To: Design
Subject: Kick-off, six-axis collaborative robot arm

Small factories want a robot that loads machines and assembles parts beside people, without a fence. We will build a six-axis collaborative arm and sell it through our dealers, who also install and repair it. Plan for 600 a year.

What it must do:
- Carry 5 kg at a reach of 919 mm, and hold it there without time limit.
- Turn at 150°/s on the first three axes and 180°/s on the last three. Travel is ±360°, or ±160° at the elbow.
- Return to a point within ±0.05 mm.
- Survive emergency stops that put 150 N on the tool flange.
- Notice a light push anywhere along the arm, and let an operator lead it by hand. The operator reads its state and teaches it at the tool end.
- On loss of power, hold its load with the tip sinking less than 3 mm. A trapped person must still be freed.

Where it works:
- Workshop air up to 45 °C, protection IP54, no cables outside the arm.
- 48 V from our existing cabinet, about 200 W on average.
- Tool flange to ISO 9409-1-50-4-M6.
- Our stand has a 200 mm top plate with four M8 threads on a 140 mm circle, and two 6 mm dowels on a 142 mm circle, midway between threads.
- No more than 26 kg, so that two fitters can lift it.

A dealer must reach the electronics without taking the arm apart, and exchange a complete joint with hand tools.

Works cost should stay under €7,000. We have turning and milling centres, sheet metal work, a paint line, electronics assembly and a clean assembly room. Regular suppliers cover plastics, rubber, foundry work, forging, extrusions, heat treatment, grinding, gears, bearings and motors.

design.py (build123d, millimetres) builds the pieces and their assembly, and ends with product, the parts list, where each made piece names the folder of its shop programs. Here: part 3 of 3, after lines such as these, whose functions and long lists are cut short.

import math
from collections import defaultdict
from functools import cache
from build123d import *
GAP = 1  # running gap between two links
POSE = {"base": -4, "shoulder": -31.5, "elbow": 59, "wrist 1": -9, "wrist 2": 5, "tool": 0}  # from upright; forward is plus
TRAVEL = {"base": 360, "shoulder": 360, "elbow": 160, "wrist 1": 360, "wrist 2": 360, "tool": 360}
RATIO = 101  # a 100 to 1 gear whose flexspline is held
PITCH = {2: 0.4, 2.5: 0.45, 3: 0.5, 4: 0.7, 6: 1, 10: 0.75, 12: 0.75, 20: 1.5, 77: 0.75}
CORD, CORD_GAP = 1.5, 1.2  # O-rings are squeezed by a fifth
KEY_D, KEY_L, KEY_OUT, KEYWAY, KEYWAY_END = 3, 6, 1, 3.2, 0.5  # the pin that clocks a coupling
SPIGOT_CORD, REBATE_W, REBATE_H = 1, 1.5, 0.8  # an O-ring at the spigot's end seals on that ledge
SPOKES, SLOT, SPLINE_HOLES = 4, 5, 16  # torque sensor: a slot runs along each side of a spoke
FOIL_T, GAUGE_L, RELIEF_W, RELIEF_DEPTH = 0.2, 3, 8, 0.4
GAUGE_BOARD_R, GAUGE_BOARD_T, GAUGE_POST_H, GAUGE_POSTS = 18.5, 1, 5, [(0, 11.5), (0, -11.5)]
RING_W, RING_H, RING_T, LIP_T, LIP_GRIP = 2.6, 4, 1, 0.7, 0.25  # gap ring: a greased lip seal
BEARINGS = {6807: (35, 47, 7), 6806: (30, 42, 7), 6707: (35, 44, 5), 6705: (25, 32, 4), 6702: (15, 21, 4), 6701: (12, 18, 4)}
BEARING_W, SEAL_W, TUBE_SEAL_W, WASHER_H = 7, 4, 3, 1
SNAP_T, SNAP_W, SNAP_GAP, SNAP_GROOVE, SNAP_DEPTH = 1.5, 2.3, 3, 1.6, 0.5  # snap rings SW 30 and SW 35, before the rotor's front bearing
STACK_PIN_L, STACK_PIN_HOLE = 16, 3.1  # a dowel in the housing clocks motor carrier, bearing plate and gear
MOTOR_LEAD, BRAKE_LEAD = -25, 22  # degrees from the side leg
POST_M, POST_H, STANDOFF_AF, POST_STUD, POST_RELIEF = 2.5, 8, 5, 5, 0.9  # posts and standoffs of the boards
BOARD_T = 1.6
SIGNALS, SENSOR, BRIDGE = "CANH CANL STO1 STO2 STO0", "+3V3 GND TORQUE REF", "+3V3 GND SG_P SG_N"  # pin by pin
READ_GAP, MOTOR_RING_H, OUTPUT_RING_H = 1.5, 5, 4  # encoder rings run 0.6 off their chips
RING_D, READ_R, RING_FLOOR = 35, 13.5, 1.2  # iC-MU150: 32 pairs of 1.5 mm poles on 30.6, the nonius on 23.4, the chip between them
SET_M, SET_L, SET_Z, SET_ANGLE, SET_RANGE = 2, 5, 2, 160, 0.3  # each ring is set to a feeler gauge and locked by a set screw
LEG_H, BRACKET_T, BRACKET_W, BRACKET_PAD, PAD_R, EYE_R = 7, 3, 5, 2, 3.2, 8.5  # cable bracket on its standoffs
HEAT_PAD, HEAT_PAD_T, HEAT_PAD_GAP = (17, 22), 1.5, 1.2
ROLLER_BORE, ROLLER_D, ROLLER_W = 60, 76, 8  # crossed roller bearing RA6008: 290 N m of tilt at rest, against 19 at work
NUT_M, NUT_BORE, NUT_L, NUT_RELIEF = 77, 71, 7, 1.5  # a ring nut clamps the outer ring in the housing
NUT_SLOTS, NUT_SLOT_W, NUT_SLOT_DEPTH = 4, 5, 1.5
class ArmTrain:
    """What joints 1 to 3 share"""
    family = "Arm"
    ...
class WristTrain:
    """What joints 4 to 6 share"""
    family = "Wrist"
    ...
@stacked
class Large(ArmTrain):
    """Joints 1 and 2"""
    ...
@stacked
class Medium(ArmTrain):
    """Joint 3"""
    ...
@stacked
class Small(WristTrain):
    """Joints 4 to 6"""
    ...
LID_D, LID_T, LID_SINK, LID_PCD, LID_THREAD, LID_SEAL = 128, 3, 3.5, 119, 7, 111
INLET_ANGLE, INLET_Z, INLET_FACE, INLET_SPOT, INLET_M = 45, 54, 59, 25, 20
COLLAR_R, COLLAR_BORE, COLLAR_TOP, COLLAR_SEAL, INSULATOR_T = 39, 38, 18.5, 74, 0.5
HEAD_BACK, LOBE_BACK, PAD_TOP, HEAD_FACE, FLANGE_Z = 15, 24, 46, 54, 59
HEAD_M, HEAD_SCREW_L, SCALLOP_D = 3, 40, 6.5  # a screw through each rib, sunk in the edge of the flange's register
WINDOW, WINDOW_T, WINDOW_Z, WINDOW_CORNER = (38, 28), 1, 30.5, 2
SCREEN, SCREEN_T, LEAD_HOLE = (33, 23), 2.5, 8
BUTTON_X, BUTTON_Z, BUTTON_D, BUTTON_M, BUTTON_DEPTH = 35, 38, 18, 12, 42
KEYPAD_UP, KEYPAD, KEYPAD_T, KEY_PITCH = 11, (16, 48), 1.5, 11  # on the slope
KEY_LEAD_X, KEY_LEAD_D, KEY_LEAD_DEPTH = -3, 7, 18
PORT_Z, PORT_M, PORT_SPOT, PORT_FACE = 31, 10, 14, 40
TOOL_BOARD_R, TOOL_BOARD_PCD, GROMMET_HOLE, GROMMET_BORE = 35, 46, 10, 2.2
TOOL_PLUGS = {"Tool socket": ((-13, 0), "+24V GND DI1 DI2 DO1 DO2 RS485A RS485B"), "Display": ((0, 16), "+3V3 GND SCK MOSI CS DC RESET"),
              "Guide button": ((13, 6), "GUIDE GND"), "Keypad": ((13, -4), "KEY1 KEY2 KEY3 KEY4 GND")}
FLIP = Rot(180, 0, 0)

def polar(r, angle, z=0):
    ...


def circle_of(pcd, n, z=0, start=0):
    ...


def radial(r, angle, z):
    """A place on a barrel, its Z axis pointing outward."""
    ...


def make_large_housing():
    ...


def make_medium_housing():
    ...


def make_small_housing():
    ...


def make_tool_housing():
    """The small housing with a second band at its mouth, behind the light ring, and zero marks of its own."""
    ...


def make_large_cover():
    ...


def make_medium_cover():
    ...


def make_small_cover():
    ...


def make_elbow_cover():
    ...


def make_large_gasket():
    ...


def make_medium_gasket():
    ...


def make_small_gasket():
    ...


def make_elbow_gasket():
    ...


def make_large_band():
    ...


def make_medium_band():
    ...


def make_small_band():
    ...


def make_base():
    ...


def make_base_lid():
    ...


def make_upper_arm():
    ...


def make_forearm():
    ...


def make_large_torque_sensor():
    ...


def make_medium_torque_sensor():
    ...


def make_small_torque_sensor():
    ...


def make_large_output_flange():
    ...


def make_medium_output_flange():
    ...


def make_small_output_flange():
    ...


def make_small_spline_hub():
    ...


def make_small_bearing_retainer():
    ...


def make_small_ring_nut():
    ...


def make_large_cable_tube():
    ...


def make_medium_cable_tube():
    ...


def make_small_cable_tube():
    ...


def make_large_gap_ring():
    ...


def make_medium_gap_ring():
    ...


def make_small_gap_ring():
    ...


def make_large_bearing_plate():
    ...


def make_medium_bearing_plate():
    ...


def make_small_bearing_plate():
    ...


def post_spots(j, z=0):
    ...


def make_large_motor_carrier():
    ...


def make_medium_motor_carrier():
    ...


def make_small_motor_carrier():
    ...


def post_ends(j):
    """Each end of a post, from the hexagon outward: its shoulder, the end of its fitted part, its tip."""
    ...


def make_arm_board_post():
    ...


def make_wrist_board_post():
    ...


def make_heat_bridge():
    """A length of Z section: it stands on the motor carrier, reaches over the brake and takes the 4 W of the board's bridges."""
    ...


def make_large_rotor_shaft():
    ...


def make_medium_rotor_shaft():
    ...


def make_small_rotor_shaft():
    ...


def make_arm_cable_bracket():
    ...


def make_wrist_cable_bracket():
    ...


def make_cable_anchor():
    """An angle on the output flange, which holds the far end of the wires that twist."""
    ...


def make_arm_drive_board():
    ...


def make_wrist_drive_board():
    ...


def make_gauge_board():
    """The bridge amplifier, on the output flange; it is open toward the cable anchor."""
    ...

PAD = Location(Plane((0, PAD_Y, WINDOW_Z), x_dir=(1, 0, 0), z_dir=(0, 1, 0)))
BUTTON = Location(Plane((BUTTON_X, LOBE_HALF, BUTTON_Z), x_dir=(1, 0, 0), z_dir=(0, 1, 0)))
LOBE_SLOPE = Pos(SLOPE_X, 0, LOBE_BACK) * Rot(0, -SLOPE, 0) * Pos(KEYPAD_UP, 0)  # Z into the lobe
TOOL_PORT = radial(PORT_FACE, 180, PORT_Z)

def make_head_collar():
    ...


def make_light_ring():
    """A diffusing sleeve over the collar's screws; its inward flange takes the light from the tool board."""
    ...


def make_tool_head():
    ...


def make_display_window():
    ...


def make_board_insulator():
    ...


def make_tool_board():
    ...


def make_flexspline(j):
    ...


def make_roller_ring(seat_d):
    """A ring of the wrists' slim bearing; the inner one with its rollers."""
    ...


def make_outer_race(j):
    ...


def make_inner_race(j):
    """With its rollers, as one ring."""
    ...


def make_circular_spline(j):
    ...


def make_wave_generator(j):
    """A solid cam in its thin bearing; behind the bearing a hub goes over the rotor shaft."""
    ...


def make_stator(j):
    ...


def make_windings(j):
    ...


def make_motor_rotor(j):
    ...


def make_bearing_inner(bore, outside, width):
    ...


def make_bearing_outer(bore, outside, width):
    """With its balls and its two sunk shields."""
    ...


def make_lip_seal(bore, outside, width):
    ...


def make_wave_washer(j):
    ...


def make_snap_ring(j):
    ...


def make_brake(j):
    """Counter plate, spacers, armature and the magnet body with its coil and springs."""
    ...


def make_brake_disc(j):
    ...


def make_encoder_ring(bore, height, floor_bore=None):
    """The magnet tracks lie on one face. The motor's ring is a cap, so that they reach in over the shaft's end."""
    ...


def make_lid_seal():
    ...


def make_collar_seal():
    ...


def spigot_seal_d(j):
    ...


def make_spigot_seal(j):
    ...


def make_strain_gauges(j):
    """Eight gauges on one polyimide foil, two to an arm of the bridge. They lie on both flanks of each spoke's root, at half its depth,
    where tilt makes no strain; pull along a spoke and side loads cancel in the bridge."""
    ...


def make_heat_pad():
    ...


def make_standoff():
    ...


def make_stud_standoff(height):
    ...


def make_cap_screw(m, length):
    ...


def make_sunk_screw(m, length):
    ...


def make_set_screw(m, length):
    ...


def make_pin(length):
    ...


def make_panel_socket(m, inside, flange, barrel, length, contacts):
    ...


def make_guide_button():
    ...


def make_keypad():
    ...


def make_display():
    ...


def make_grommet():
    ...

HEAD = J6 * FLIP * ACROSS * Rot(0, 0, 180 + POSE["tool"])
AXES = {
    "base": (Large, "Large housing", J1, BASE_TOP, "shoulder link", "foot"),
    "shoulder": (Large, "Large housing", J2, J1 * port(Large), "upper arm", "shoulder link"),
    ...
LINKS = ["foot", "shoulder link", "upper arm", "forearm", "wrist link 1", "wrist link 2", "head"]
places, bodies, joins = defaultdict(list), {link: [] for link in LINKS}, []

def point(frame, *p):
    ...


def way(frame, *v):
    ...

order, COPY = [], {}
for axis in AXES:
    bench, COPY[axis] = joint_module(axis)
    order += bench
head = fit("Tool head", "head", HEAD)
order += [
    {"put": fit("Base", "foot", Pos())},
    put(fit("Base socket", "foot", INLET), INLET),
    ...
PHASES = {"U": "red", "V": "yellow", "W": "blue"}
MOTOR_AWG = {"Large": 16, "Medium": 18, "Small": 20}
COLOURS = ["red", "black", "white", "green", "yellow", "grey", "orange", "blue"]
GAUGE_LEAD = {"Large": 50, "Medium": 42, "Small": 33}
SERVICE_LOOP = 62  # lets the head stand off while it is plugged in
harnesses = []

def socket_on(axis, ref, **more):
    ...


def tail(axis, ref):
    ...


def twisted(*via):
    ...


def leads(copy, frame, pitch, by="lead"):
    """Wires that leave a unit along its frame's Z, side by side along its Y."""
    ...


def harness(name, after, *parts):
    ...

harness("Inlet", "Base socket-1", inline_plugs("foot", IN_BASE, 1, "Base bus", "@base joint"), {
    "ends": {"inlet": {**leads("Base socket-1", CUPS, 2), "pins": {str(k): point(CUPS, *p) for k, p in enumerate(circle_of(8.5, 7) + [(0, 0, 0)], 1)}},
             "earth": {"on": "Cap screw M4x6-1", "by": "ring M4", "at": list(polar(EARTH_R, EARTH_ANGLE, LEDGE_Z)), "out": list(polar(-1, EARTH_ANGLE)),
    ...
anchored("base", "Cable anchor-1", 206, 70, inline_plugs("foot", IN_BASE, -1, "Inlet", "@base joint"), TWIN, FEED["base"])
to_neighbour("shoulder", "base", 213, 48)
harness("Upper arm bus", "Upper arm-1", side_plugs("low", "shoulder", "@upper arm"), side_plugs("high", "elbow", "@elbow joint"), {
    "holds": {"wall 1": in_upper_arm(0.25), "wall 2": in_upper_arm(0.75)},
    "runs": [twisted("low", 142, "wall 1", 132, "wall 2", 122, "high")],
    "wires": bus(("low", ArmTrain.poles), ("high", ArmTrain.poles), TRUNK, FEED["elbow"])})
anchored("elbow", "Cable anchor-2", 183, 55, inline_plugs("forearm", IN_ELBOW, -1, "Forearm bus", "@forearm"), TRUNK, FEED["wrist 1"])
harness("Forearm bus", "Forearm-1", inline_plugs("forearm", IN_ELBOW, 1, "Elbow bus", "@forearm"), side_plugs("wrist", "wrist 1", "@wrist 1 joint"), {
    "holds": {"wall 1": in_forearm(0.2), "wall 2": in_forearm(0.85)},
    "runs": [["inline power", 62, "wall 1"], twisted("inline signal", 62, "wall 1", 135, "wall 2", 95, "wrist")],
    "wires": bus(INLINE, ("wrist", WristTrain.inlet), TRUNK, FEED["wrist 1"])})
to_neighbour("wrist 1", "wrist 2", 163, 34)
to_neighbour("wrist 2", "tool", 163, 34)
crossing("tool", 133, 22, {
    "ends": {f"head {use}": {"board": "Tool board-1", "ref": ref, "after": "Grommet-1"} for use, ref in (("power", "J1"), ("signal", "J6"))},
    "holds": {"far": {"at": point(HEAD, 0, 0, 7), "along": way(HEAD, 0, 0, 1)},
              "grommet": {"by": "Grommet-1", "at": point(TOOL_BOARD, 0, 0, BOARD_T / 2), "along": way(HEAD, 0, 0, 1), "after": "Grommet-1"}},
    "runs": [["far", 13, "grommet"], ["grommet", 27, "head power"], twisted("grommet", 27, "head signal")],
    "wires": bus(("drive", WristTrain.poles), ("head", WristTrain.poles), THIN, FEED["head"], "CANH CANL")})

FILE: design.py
for axis, (j, _, at, socket, *_) in AXES.items():
    rim, heavy = j.board_d / 2 + 4, j.family == "Arm"
    coil = at * Rot(0, 0, MOTOR_LEAD) * Pos(j.coil_r + 0.5, 0, j.z_coil_end)
    foil = socket * FLIP * Rot(0, 0, -40) * Pos(j.root_r - 2.5, 0, FOIL_T - GAP - j.z_spoke)
    bow = [polar(rim, MOTOR_LEAD, j.z_brake), polar(rim + 8, MOTOR_LEAD, j.z_board - 5) if heavy else polar(rim, MOTOR_LEAD, j.z_top + 10)]
    harness(f"{axis.capitalize()} motor leads", COPY[axis]["windings"], {  # their plug goes on once the stator is bonded in
        "ends": {"motor": leads(COPY[axis]["windings"], coil, 2.1 if heavy else 1.4),
                 "drive": socket_on(axis, "J3", after=COPY[axis]["bracket"], fitted_in_place=True)},
        "runs": [["motor", tail(axis, "J3"), *[point(at, *p) for p in bow], "drive"]],
        "wires": [[net, f"motor.{k}", f"drive.{k}", f"AWG{MOTOR_AWG[j.name]} PTFE {colour}", j.amps] for k, (net, colour) in enumerate(PHASES.items(), 1)]})
    harness(f"{axis.capitalize()} brake leads", COPY[axis]["bracket"], {
        "ends": {"brake": leads(COPY[axis]["brake"], at * radial(j.brake_d / 2, BRAKE_LEAD, j.z_brake + 10), 1.2), "drive": socket_on(axis, "J4")},
        "runs": [["brake", tail(axis, "J4"), point(at, *polar(rim, BRAKE_LEAD, j.z_top)), "drive"]],
        "wires": [[net, f"brake.{k}", f"drive.{k}", f"AWG26 PTFE {colour}", 0.2] for k, net, colour in ((1, "COIL", "red"), (2, "BRAKE", "blue"))]})
    harness(f"{axis.capitalize()} gauge leads", COPY[axis]["brake"], {
        "ends": {"gauges": leads(COPY[axis]["gauges"], foil, 0.8), "amplifier": {"board": COPY[axis]["amplifier"], "ref": "J2"}},
        "runs": [twisted("gauges", GAUGE_LEAD[j.name], "amplifier")],
        "wires": [[net, f"gauges.{k}", f"amplifier.{k}", f"AWG30 PTFE {COLOURS[k - 1]}", 0.01] for k, net in enumerate(BRIDGE.split(), 1)]})

HEAD_LEADS = {"Tool socket": (TOOL_PORT * Pos(0, 0, -6) * FLIP, [(-24, -7, 35), (-12, -13, 39), (-6, -6, 39)]),
              "Display": (PAD * Pos(0, 0, -WINDOW_T - SCREEN_T) * FLIP * Rot(0, 0, 90), [(-4, 26, 35), (-12, 18, 39), (-7, 9, 39)]),
              "Guide button": (BUTTON * Pos(0, 0, -20) * FLIP, [(29, 6, 39), (18, 11, 39), (8, 16, 39)]),
              "Keypad": (LOBE_SLOPE * Pos(KEY_LEAD_X, 0, KEYPAD_T), [(32, -3, 39), (19, -11, 39), (11, -12, 39)])}
for ref, (name, (frame, loop)) in enumerate(HEAD_LEADS.items(), 2):
    harness(f"{name} leads", "Grommet-1", {
        "ends": {"unit": leads(f"{name}-1", HEAD * frame, 0.85), "board": {"board": "Tool board-1", "ref": f"J{ref}", "fitted_in_place": name in ("Display", "Keypad")}},
        "runs": [["unit", SERVICE_LOOP, *[point(HEAD, *p) for p in loop], "board"]],
        "wires": [[net, f"unit.{k}", f"board.{k}", f"AWG28 PTFE {COLOURS[k - 1]}", 1 if name == "Tool socket" and k < 3 else 0.05]
                  for k, net in enumerate(TOOL_PLUGS[name][1].split(), 1)]})


# ======== The list of pieces

BLUE, SILVER = "#565d72 paint", "#c4c6c8 anodised aluminium"
# The foundry heat-treats all castings to T6 (yield 165 MPa or more) before they are machined; no step is listed for it
CAST, WROUGHT, SHEET = "aluminium A356", "aluminium 6061-T6", "aluminium 5052-H32"
pieces = {}


def made(name, material, finish, **more):
    pieces[name] = {"folder": name.lower().replace(" ", "_"), "material": material, "finish": finish, **more}


def bought(name, sold_as, material, finish, grams, **more):
    pieces[name] = {"bought": sold_as, "material": material, "finish": finish, "grams": grams, **more}


def threads(m, spots, length, male=False):
    return [{"male": male, "d": m, "pitch": PITCH[m], "from": [x, y, z], "to": [x, y, z + length]} for x, y, z in spots]


for name in ("Base", "Upper arm", "Forearm", "Tool housing"):
    made(name, CAST, BLUE)

for j in (Large, Medium, Small):
    made(f"{j.name} housing", CAST, BLUE)
    made(f"{j.name} cover", "PC-ABS V0", BLUE)
    made(f"{j.name} gasket", "rubber EPDM", "#23252b rubber")
    made(f"{j.name} band", "stainless spring steel 301", "#c4c6c8 stainless steel", flexible=True)
    made(f"{j.name} gap ring", "rubber NBR", "#303236 rubber")
    made(f"{j.name} torque sensor", "stainless steel 420", "stainless steel")
    made(f"{j.name} output flange", "aluminium 7075-T6", "aluminium")
    made(f"{j.name} cable tube", "stainless steel 420", "stainless steel")
    made(f"{j.name} bearing plate", WROUGHT, "aluminium")
    made(f"{j.name} motor carrier", WROUGHT, "aluminium", threads=threads(POST_M, post_spots(j, j.z_brake), -j.post_thread))
    made(f"{j.name} rotor shaft", "alloy steel 42CrMo4", "steel")
    form = f"component set {j.size}" if j is Small else f"unit {j.size} with crossed roller bearing"
    gear = f"strain wave reducer, high-torque hat {form}, 100 to 1, {j.average} N m average, {j.gear_peak} N m peak"
    rollers = f"slim crossed roller bearing RA6008, {ROLLER_BORE} x {ROLLER_D} x {ROLLER_W}, sealed on both sides, 5.7 kN" if j is Small else gear
    for name, grams in zip(("flexspline", "outer race", "inner race", "circular spline", "wave generator"), j.gear_grams):
        bought(f"{j.name} {name}", rollers if "race" in name else gear, "alloy steel", "grey steel" if "race" in name else "bright steel", grams)
    if j is not Small:
        pieces[f"{j.name} circular spline"]["threads"] = threads(j.out_m, circle_of(j.out_pcd, SPLINE_HOLES, j.z_gear, j.spoke_angle), j.spline_l)
    # stock laminations; the 85 x 30 and 70 x 22 are stacked and wound to order, and give their torque without end in a housing at 80 C
    motor = f"frameless torque motor {j.motor_d} x {j.stack}, bore {j.rotor_bore}, {j.motor_nm} N m at {j.motor_amps} A, 48 V"
    bought(f"{j.name} stator", motor, "laminated silicon steel", "steel", j.motor_grams[0])
    bought(f"{j.name} windings", motor, "copper, potted", "copper", j.motor_grams[1])
    bought(f"{j.name} motor rotor", motor, "steel ring with neodymium magnets", "nickel", j.motor_grams[2])
    bought(f"{j.name} strain gauges", f"foil strain gauges, eight of 1000 ohm, wired as a full bridge on a ring of {2 * j.root_r - 2:g}", "polyimide", "#c07820 plastic", 0.3)
    brake = f"slim spring-applied brake {j.brake_nm} N m, 48 V to open and 20 V to stay open, bore {j.brake_seat}, {j.brake_d} x {j.brake_l}"
    bought(j.brake, brake, "mild steel S235", "zinc steel", j.brake_grams[0])
    bought(f"{j.brake} disc", brake, "steel hub with linings", "black linings", j.brake_grams[1])
    pieces[f"{j.name} spigot seal"] = {"bought": f"ORING {spigot_seal_d(j):g}x{SPIGOT_CORD}"}
for j in (ArmTrain, WristTrain):
    made(f"{j.family} drive board", "FR4", "green")
    made(f"{j.family} cable bracket", "PA6-GF30", "#e6e2d6 plastic")
    made(f"{j.family} board post", "free-cutting steel 11SMnPb30", "blackened steel",
         threads=[thread for _, step, tip in post_ends(j) for thread in threads(POST_M, [(0, 0, step)], tip - step, True)])
    bought(f"{j.family} snap ring", f"flat wire snap ring SW {j.front[0]} for shafts, {SNAP_W} x {SNAP_T}", "spring steel", "blackened steel", 3, flexible=True)
    for use, bore, height in (("motor", j.ring_seat, MOTOR_RING_H), ("output", j.tube, OUTPUT_RING_H)):
        bought(f"{j.family} {use} encoder ring", f"magnetic encoder ring {RING_D}, bore {bore}, nonius of 32 and 31 pole pairs, absolute 19 bit",
               "steel with ferrite track", "blackened steel", round((RING_D ** 2 - bore ** 2) * height / 180),
               threads=[{"male": False, "d": SET_M, "pitch": PITCH[SET_M], "from": [RING_D / 2, 0, SET_Z], "to": [bore / 2, 0, SET_Z]}])
    bought(f"{j.family} shaft seal", f"thin shaft seal {j.front[0]} x {j.seal_d} x {SEAL_W}", "rubber NBR", "black rubber", 3)
    bought(f"{j.family} tube seal", f"thin shaft seal {j.tube} x {j.tube_seal_d} x {TUBE_SEAL_W}", "rubber NBR", "black rubber", 1)
    bought(f"{j.family} wave washer", f"wave washer for a bearing of {j.rear[1]}, free height 2.5", "spring steel", "blackened steel", 1)
for number, (bore, outside, width) in BEARINGS.items():
    for part, share in (("inner", 0.35), ("outer", 0.65)):
        bought(f"Bearing {number} {part} ring", f"ball bearing {number}-ZZ, {bore} x {outside} x {width}",
               "bearing steel", "bright steel", round(share * (outside ** 2 - bore ** 2) * width / 240, 1))
for name in ("Small housing", "Tool housing"):
    pieces[name]["threads"] = threads(NUT_M, [(0, 0, RING_H - GAP)], Small.z_rollers + GAP - RING_H)
made("Small spline hub", "steel C45", "steel")
made("Small bearing retainer", "steel C45", "steel")
made("Small ring nut", "steel C45", "blackened steel", threads=threads(NUT_M, [(0, 0, Small.z_rollers)], NUT_SLOT_DEPTH - NUT_L, True))
made("Elbow cover", "PC-ABS V0", "#9d9a97 paint")
made("Elbow gasket", "rubber EPDM", "#23252b rubber")
made("Base lid", SHEET, SILVER)
made("Cable anchor", "structural steel S355", "zinc steel")
made("Head collar", WROUGHT, SILVER)
made("Tool head", WROUGHT, "#a9aaac anodised aluminium")
made("Light ring", "PC", "#a8f5ea plastic")
made("Display window", "PC", "#0b0c0e plastic")
made("Tool board", "FR4", "green")
made("Board insulator", "PC", "black plastic")
made("Gauge board", "FR4", "green")
made("Heat bridge", "aluminium 6063-T6", "aluminium")
ORIGIN = [(0, 0, 0)]
bought("Display", "TFT display module 1.3 inch, SPI, 3.3 V 0.1 W, with lead", "glass", "black", 4)
bought("Guide button", "sealed panel push button 12 mm, momentary, 18 mm head, with leads", "aluminium", "#2a2b2e paint", 9, threads=threads(BUTTON_M, ORIGIN, -10, True))
bought("Keypad", "membrane keypad, four keys, on a backing plate, with lead", "polyester", "#2a2b2e plastic", 3)
bought("Tool socket", "sealed M8 panel socket, 8 poles, 30 V 1.5 A, M10x0.75, with leads", "brass", "nickel", 9, threads=threads(PORT_M, ORIGIN, -6, True))
bought("Base socket", "sealed M17 panel socket, 7 poles and earth, 14 A, M20x1.5, with leads", "brass", "nickel", 45, threads=threads(INLET_M, ORIGIN, -9, True))
bought("Grommet", f"slit rubber grommet {GROMMET_BORE} x {GROMMET_HOLE} for a panel of {BOARD_T}", "rubber EPDM", "black rubber", 0.6)
bought("Heat pad", f"thermal gap pad {HEAT_PAD[0]} x {HEAT_PAD[1]} x {HEAT_PAD_T}, 3 W/m K, adhesive on one side", "acrylic rubber", "grey rubber", 1.2)
bought("Standoff", f"hexagon standoff M2.5 x {LEG_H}, female-female, {STANDOFF_AF} across flats", "brass", "nickel", 1, threads=threads(POST_M, ORIGIN, LEG_H))
bought("Short standoff", f"hexagon standoff M2.5 x {GAUGE_POST_H}, male and female", "brass", "nickel", 0.7,
       threads=threads(POST_M, ORIGIN, -POST_STUD, True) + threads(POST_M, [(0, 0, GAUGE_POST_H)], -0.75 * GAUGE_POST_H))
pieces["Key pin"] = {"bought": f"ISO2338 {KEY_D}x{KEY_L}"}
pieces["Stack pin"] = {"bought": f"ISO2338 {KEY_D}x{STACK_PIN_L}"}
pieces["Lid seal"] = {"bought": f"ORING {LID_SEAL}x{CORD}"}
pieces["Collar seal"] = {"bought": f"ORING {COLLAR_SEAL}x{CORD}"}
for name in places:
    if name.startswith("Sealing screw"):
        m, length = map(float, name.split("M")[1].split("x"))
        bought(name, f"socket cap screw {name.split()[-1]}, class 12.9, self-sealing under its head", "alloy steel", "zinc flake steel" if length == HEAD_SCREW_L else "blackened steel",
               round(make_cap_screw(m, length).volume * 7.9e-3, 2), threads=threads(m, ORIGIN, -length, True))
    elif " screw " in name:
        pieces[name] = {"bought": {"Cap": "ISO4762 ", "Sunk": "ISO10642 ", "Set": "ISO4026 "}[name.split()[0]] + name.split()[-1]}


def copies(name, piece):
    return [place * piece for place in places[name]]


if __name__ == "__main__":
    assembly = Compound(children=[
        *copies("Base", make_base()),  # Base
        *copies("Upper arm", make_upper_arm()),  # Upper arm
        *copies("Forearm", make_forearm()),  # Forearm
        *copies("Tool housing", make_tool_housing()),  # Tool housing
        *copies("Large housing", make_large_housing()),  # Large housing
        *copies("Large cover", make_large_cover()),  # Large cover
        *copies("Large gasket", make_large_gasket()),  # Large gasket
        *copies("Large band", make_large_band()),  # Large band
        *copies("Large gap ring", make_large_gap_ring()),  # Large gap ring
        *copies("Large torque sensor", make_large_torque_sensor()),  # Large torque sensor
        *copies("Large output flange", make_large_output_flange()),  # Large output flange
        *copies("Large cable tube", make_large_cable_tube()),  # Large cable tube
        *copies("Large bearing plate", make_large_bearing_plate()),  # Large bearing plate
        *copies("Large motor carrier", make_large_motor_carrier()),  # Large motor carrier
        *copies("Large rotor shaft", make_large_rotor_shaft()),  # Large rotor shaft
        *copies("Large flexspline", make_flexspline(Large)),  # Large flexspline
        *copies("Large outer race", make_outer_race(Large)),  # Large outer race
        *copies("Large inner race", make_inner_race(Large)),  # Large inner race
        *copies("Large circular spline", make_circular_spline(Large)),  # Large circular spline
        *copies("Large wave generator", make_wave_generator(Large)),  # Large wave generator
        *copies("Large stator", make_stator(Large)),  # Large stator
        *copies("Large windings", make_windings(Large)),  # Large windings
        *copies("Large motor rotor", make_motor_rotor(Large)),  # Large motor rotor
        *copies("Large strain gauges", make_strain_gauges(Large)),  # Large strain gauges
        *copies("Large spigot seal", make_spigot_seal(Large)),  # Large spigot seal
        *copies("Medium housing", make_medium_housing()),  # Medium housing
        *copies("Medium cover", make_medium_cover()),  # Medium cover
        *copies("Medium gasket", make_medium_gasket()),  # Medium gasket
        *copies("Medium band", make_medium_band()),  # Medium band
        *copies("Medium gap ring", make_medium_gap_ring()),  # Medium gap ring
        *copies("Medium torque sensor", make_medium_torque_sensor()),  # Medium torque sensor
        *copies("Medium output flange", make_medium_output_flange()),  # Medium output flange
        *copies("Medium cable tube", make_medium_cable_tube()),  # Medium cable tube
        *copies("Medium bearing plate", make_medium_bearing_plate()),  # Medium bearing plate
        *copies("Medium motor carrier", make_medium_motor_carrier()),  # Medium motor carrier
        *copies("Medium rotor shaft", make_medium_rotor_shaft()),  # Medium rotor shaft
        *copies("Medium flexspline", make_flexspline(Medium)),  # Medium flexspline
        *copies("Medium outer race", make_outer_race(Medium)),  # Medium outer race
        *copies("Medium inner race", make_inner_race(Medium)),  # Medium inner race
        *copies("Medium circular spline", make_circular_spline(Medium)),  # Medium circular spline
        *copies("Medium wave generator", make_wave_generator(Medium)),  # Medium wave generator
        *copies("Medium stator", make_stator(Medium)),  # Medium stator
        *copies("Medium windings", make_windings(Medium)),  # Medium windings
        *copies("Medium motor rotor", make_motor_rotor(Medium)),  # Medium motor rotor
        *copies("Medium strain gauges", make_strain_gauges(Medium)),  # Medium strain gauges
        *copies("Medium spigot seal", make_spigot_seal(Medium)),  # Medium spigot seal
        *copies("Small housing", make_small_housing()),  # Small housing
        *copies("Small cover", make_small_cover()),  # Small cover
        *copies("Small gasket", make_small_gasket()),  # Small gasket
        *copies("Small band", make_small_band()),  # Small band
        *copies("Small gap ring", make_small_gap_ring()),  # Small gap ring
        *copies("Small torque sensor", make_small_torque_sensor()),  # Small torque sensor
        *copies("Small output flange", make_small_output_flange()),  # Small output flange
        *copies("Small cable tube", make_small_cable_tube()),  # Small cable tube
        *copies("Small bearing plate", make_small_bearing_plate()),  # Small bearing plate
        *copies("Small motor carrier", make_small_motor_carrier()),  # Small motor carrier
        *copies("Small rotor shaft", make_small_rotor_shaft()),  # Small rotor shaft
        *copies("Small flexspline", make_flexspline(Small)),  # Small flexspline
        *copies("Small outer race", make_roller_ring(ROLLER_D)),  # Small outer race
        *copies("Small inner race", make_roller_ring(ROLLER_BORE)),  # Small inner race
        *copies("Small spline hub", make_small_spline_hub()),  # Small spline hub
        *copies("Small bearing retainer", make_small_bearing_retainer()),  # Small bearing retainer
        *copies("Small ring nut", make_small_ring_nut()),  # Small ring nut
        *copies("Small circular spline", make_circular_spline(Small)),  # Small circular spline
        *copies("Small wave generator", make_wave_generator(Small)),  # Small wave generator
        *copies("Small stator", make_stator(Small)),  # Small stator
        *copies("Small windings", make_windings(Small)),  # Small windings
        *copies("Small motor rotor", make_motor_rotor(Small)),  # Small motor rotor
        *copies("Small strain gauges", make_strain_gauges(Small)),  # Small strain gauges
        *copies("Small spigot seal", make_spigot_seal(Small)),  # Small spigot seal
        *copies("Arm drive board", make_arm_drive_board()),  # Arm drive board
        *copies("Arm cable bracket", make_arm_cable_bracket()),  # Arm cable bracket
        *copies("Arm motor encoder ring", make_encoder_ring(ArmTrain.ring_seat, MOTOR_RING_H, ArmTrain.tube + 2)),  # Arm motor encoder ring
        *copies("Arm output encoder ring", make_encoder_ring(ArmTrain.tube, OUTPUT_RING_H)),  # Arm output encoder ring
        *copies("Arm shaft seal", make_lip_seal(ArmTrain.front[0], ArmTrain.seal_d, SEAL_W)),  # Arm shaft seal
        *copies("Arm tube seal", make_lip_seal(ArmTrain.tube, ArmTrain.tube_seal_d, TUBE_SEAL_W)),  # Arm tube seal
        *copies("Arm wave washer", make_wave_washer(ArmTrain)),  # Arm wave washer
        *copies("Arm snap ring", make_snap_ring(ArmTrain)),  # Arm snap ring
        *copies("Arm board post", make_arm_board_post()),  # Arm board post
        *copies("Wrist drive board", make_wrist_drive_board()),  # Wrist drive board
        *copies("Wrist cable bracket", make_wrist_cable_bracket()),  # Wrist cable bracket
        *copies("Wrist motor encoder ring", make_encoder_ring(WristTrain.ring_seat, MOTOR_RING_H, WristTrain.tube + 2)),  # Wrist motor encoder ring
        *copies("Wrist output encoder ring", make_encoder_ring(WristTrain.tube, OUTPUT_RING_H)),  # Wrist output encoder ring
        *copies("Wrist shaft seal", make_lip_seal(WristTrain.front[0], WristTrain.seal_d, SEAL_W)),  # Wrist shaft seal
        *copies("Wrist tube seal", make_lip_seal(WristTrain.tube, WristTrain.tube_seal_d, TUBE_SEAL_W)),  # Wrist tube seal
        *copies("Wrist wave washer", make_wave_washer(WristTrain)),  # Wrist wave washer
        *copies("Wrist snap ring", make_snap_ring(WristTrain)),  # Wrist snap ring
        *copies("Wrist board post", make_wrist_board_post()),  # Wrist board post
        *copies("Arm brake", make_brake(Large)),  # Arm brake
        *copies("Arm brake disc", make_brake_disc(Large)),  # Arm brake disc
        *copies("Elbow brake", make_brake(Medium)),  # Elbow brake
        *copies("Elbow brake disc", make_brake_disc(Medium)),  # Elbow brake disc
        *copies("Wrist brake", make_brake(Small)),  # Wrist brake
        *copies("Wrist brake disc", make_brake_disc(Small)),  # Wrist brake disc
        *copies("Bearing 6807 inner ring", make_bearing_inner(*BEARINGS[6807])),  # Bearing 6807 inner ring
        *copies("Bearing 6807 outer ring", make_bearing_outer(*BEARINGS[6807])),  # Bearing 6807 outer ring
        *copies("Bearing 6806 inner ring", make_bearing_inner(*BEARINGS[6806])),  # Bearing 6806 inner ring
        *copies("Bearing 6806 outer ring", make_bearing_outer(*BEARINGS[6806])),  # Bearing 6806 outer ring
        *copies("Bearing 6707 inner ring", make_bearing_inner(*BEARINGS[6707])),  # Bearing 6707 inner ring
        *copies("Bearing 6707 outer ring", make_bearing_outer(*BEARINGS[6707])),  # Bearing 6707 outer ring
        *copies("Bearing 6705 inner ring", make_bearing_inner(*BEARINGS[6705])),  # Bearing 6705 inner ring
        *copies("Bearing 6705 outer ring", make_bearing_outer(*BEARINGS[6705])),  # Bearing 6705 outer ring
        *copies("Bearing 6702 inner ring", make_bearing_inner(*BEARINGS[6702])),  # Bearing 6702 inner ring
        *copies("Bearing 6702 outer ring", make_bearing_outer(*BEARINGS[6702])),  # Bearing 6702 outer ring
        *copies("Bearing 6701 inner ring", make_bearing_inner(*BEARINGS[6701])),  # Bearing 6701 inner ring
        *copies("Bearing 6701 outer ring", make_bearing_outer(*BEARINGS[6701])),  # Bearing 6701 outer ring
        *copies("Gauge board", make_gauge_board()),  # Gauge board
        *copies("Heat bridge", make_heat_bridge()),  # Heat bridge
        *copies("Heat pad", make_heat_pad()),  # Heat pad
        *copies("Elbow cover", make_elbow_cover()),  # Elbow cover
        *copies("Elbow gasket", make_elbow_gasket()),  # Elbow gasket
        *copies("Base lid", make_base_lid()),  # Base lid
        *copies("Cable anchor", make_cable_anchor()),  # Cable anchor
        *copies("Head collar", make_head_collar()),  # Head collar
        *copies("Tool head", make_tool_head()),  # Tool head
        *copies("Light ring", make_light_ring()),  # Light ring
        *copies("Display window", make_display_window()),  # Display window
        *copies("Tool board", make_tool_board()),  # Tool board
        *copies("Board insulator", make_board_insulator()),  # Board insulator
        *copies("Display", make_display()),  # Display
        *copies("Guide button", make_guide_button()),  # Guide button
        *copies("Keypad", make_keypad()),  # Keypad
        *copies("Tool socket", make_panel_socket(PORT_M, 6, 13, 8, 5, 8)),  # Tool socket
        *copies("Base socket", make_panel_socket(INLET_M, 9, 24, 17, 18, 8)),  # Base socket
        *copies("Grommet", make_grommet()),  # Grommet
        *copies("Standoff", make_standoff()),  # Standoff
        *copies("Short standoff", make_stud_standoff(GAUGE_POST_H)),  # Short standoff
        *copies("Key pin", make_pin(KEY_L)),  # Key pin
        *copies("Stack pin", make_pin(STACK_PIN_L)),  # Stack pin
        *copies("Lid seal", make_lid_seal()),  # Lid seal
        *copies("Collar seal", make_collar_seal()),  # Collar seal
        *copies("Cap screw M4x40", make_cap_screw(4, 40)),  # Cap screw M4x40
        *copies("Cap screw M3x8", make_cap_screw(3, 8)),  # Cap screw M3x8
        *copies("Cap screw M4x16", make_cap_screw(4, 16)),  # Cap screw M4x16
        *copies("Cap screw M3x20", make_cap_screw(3, 20)),  # Cap screw M3x20
        *copies("Set screw M2x5", make_set_screw(2, 5)),  # Set screw M2x5
        *copies("Cap screw M2.5x16", make_cap_screw(2.5, 16)),  # Cap screw M2.5x16
        *copies("Cap screw M3x35", make_cap_screw(3, 35)),  # Cap screw M3x35
        *copies("Cap screw M3x14", make_cap_screw(3, 14)),  # Cap screw M3x14
        *copies("Cap screw M2.5x8", make_cap_screw(2.5, 8)),  # Cap screw M2.5x8
        *copies("Cap screw M2.5x5", make_cap_screw(2.5, 5)),  # Cap screw M2.5x5
        *copies("Cap screw M2.5x6", make_cap_screw(2.5, 6)),  # Cap screw M2.5x6
        *copies("Sunk screw M4x10", make_sunk_screw(4, 10)),  # Sunk screw M4x10
        *copies("Cap screw M4x6", make_cap_screw(4, 6)),  # Cap screw M4x6
        *copies("Sunk screw M3x10", make_sunk_screw(3, 10)),  # Sunk screw M3x10
        *copies("Sealing screw M3x40", make_cap_screw(3, 40)),  # Sealing screw M3x40
        *copies("Cap screw M3x16", make_cap_screw(3, 16)),  # Cap screw M3x16
        *copies("Cap screw M2.5x4", make_cap_screw(2.5, 4)),  # Cap screw M2.5x4
        *copies("Sunk screw M3x8", make_sunk_screw(3, 8)),  # Sunk screw M3x8
        *copies("Sealing screw M3x12", make_cap_screw(3, 12)),  # Sealing screw M3x12
        *copies("Sealing screw M2.5x12", make_cap_screw(2.5, 12)),  # Sealing screw M2.5x12
    ])

    joints, couples, drives = [], [], []
    for (axis, (j, _, at, _, link, _)), on, moves in zip(AXES.items(), LINKS, LINKS[1:]):
        sense = 1 if j.family == "Arm" else -1
        line = {"type": "hinge", "at": point(at, 0, 0, j.z_race)}
        joints.append({"name": axis, "on": on, "moves": moves, **line, "axis": way(at, 0, 0, sense),
                       "range": [-TRAVEL[axis] - POSE[axis], TRAVEL[axis] - POSE[axis]]})
        joints.append({"name": f"{axis} motor", "on": link, "moves": f"{axis} rotor", **line, "axis": way(at, 0, 0, -sense if link == moves else sense)})
        couples.append({"follows": f"{axis} motor", "drive": axis, "ratio": RATIO, "between": [COPY[axis]["generator"], COPY[axis]["spline"]], "unit": True})
        drives.append({"joint": axis, "by": [COPY[axis]["stator"], COPY[axis]["rotor"]], "rated": j.rated, "peak": j.peak, "speed": j.speed, "brake": True})

    # Weight and payload ask at most 116 N m of the shoulder, 53 of the elbow and 16 of wrist 1, or 19 with the load's centre 100 off
    # the flange. The brakes hold 182, 81 and 30 N m without the gears' friction: one and a half times that. Closing at full speed, when
    # the supply fails, they put about 218, 93 and 47 N m through the gears, whose momentary limits are 369, 191 and 143 N m.
    # Without any supply, some 290 N over the arm's weight, at its tip, slip a brake.

    def reach(seconds, *angles):
        return {"move": {axis: angle - POSE[axis] for axis, angle in zip(AXES, angles)}, "seconds": seconds}

    product = {
        "name": "Six-axis collaborative robot arm, 5 kg, 919 mm",
        "yearly": 600,
        "pieces": pieces,
        "bodies": bodies,
        "joins": joins,
        "joints": joints,
        "couples": couples,
        "drives": drives,
        "tools": [{"on": "Tool head-1", "at": point(HEAD, 0, 0, FLANGE_Z), "payload_kg": 5}],
        "harnesses": harnesses,
        "order": order,
        "show": [
            reach(1.6, -45, 15, 80, -5, 0, -180),
            reach(0.5, -45, 32, 92, -34, 0, -180),
            reach(0.5, -45, 15, 80, -5, 0, -180),
            reach(1.6, 70, 5, 75, -80, 60, 0),
            reach(1.6, 70, 35, 70, -15, 0, 180),
            reach(1.6, *POSE.values()),
        ],
        "stands": False,
        "mounted": ["Base-1"],
        "spec": {"grams": 21500, "volts": 48, "watts": 200, "ip": 54, "mates": [["Tool head-1", "PCD 50"], ["Base-1", "PCD 140"]],
                 "loads": [{"on": "Tool head-1", "newtons": 150, "way": [0, 0, -1], "at": point(HEAD, 0, 0, FLANGE_Z)}]},  # the payload in an emergency stop
    }
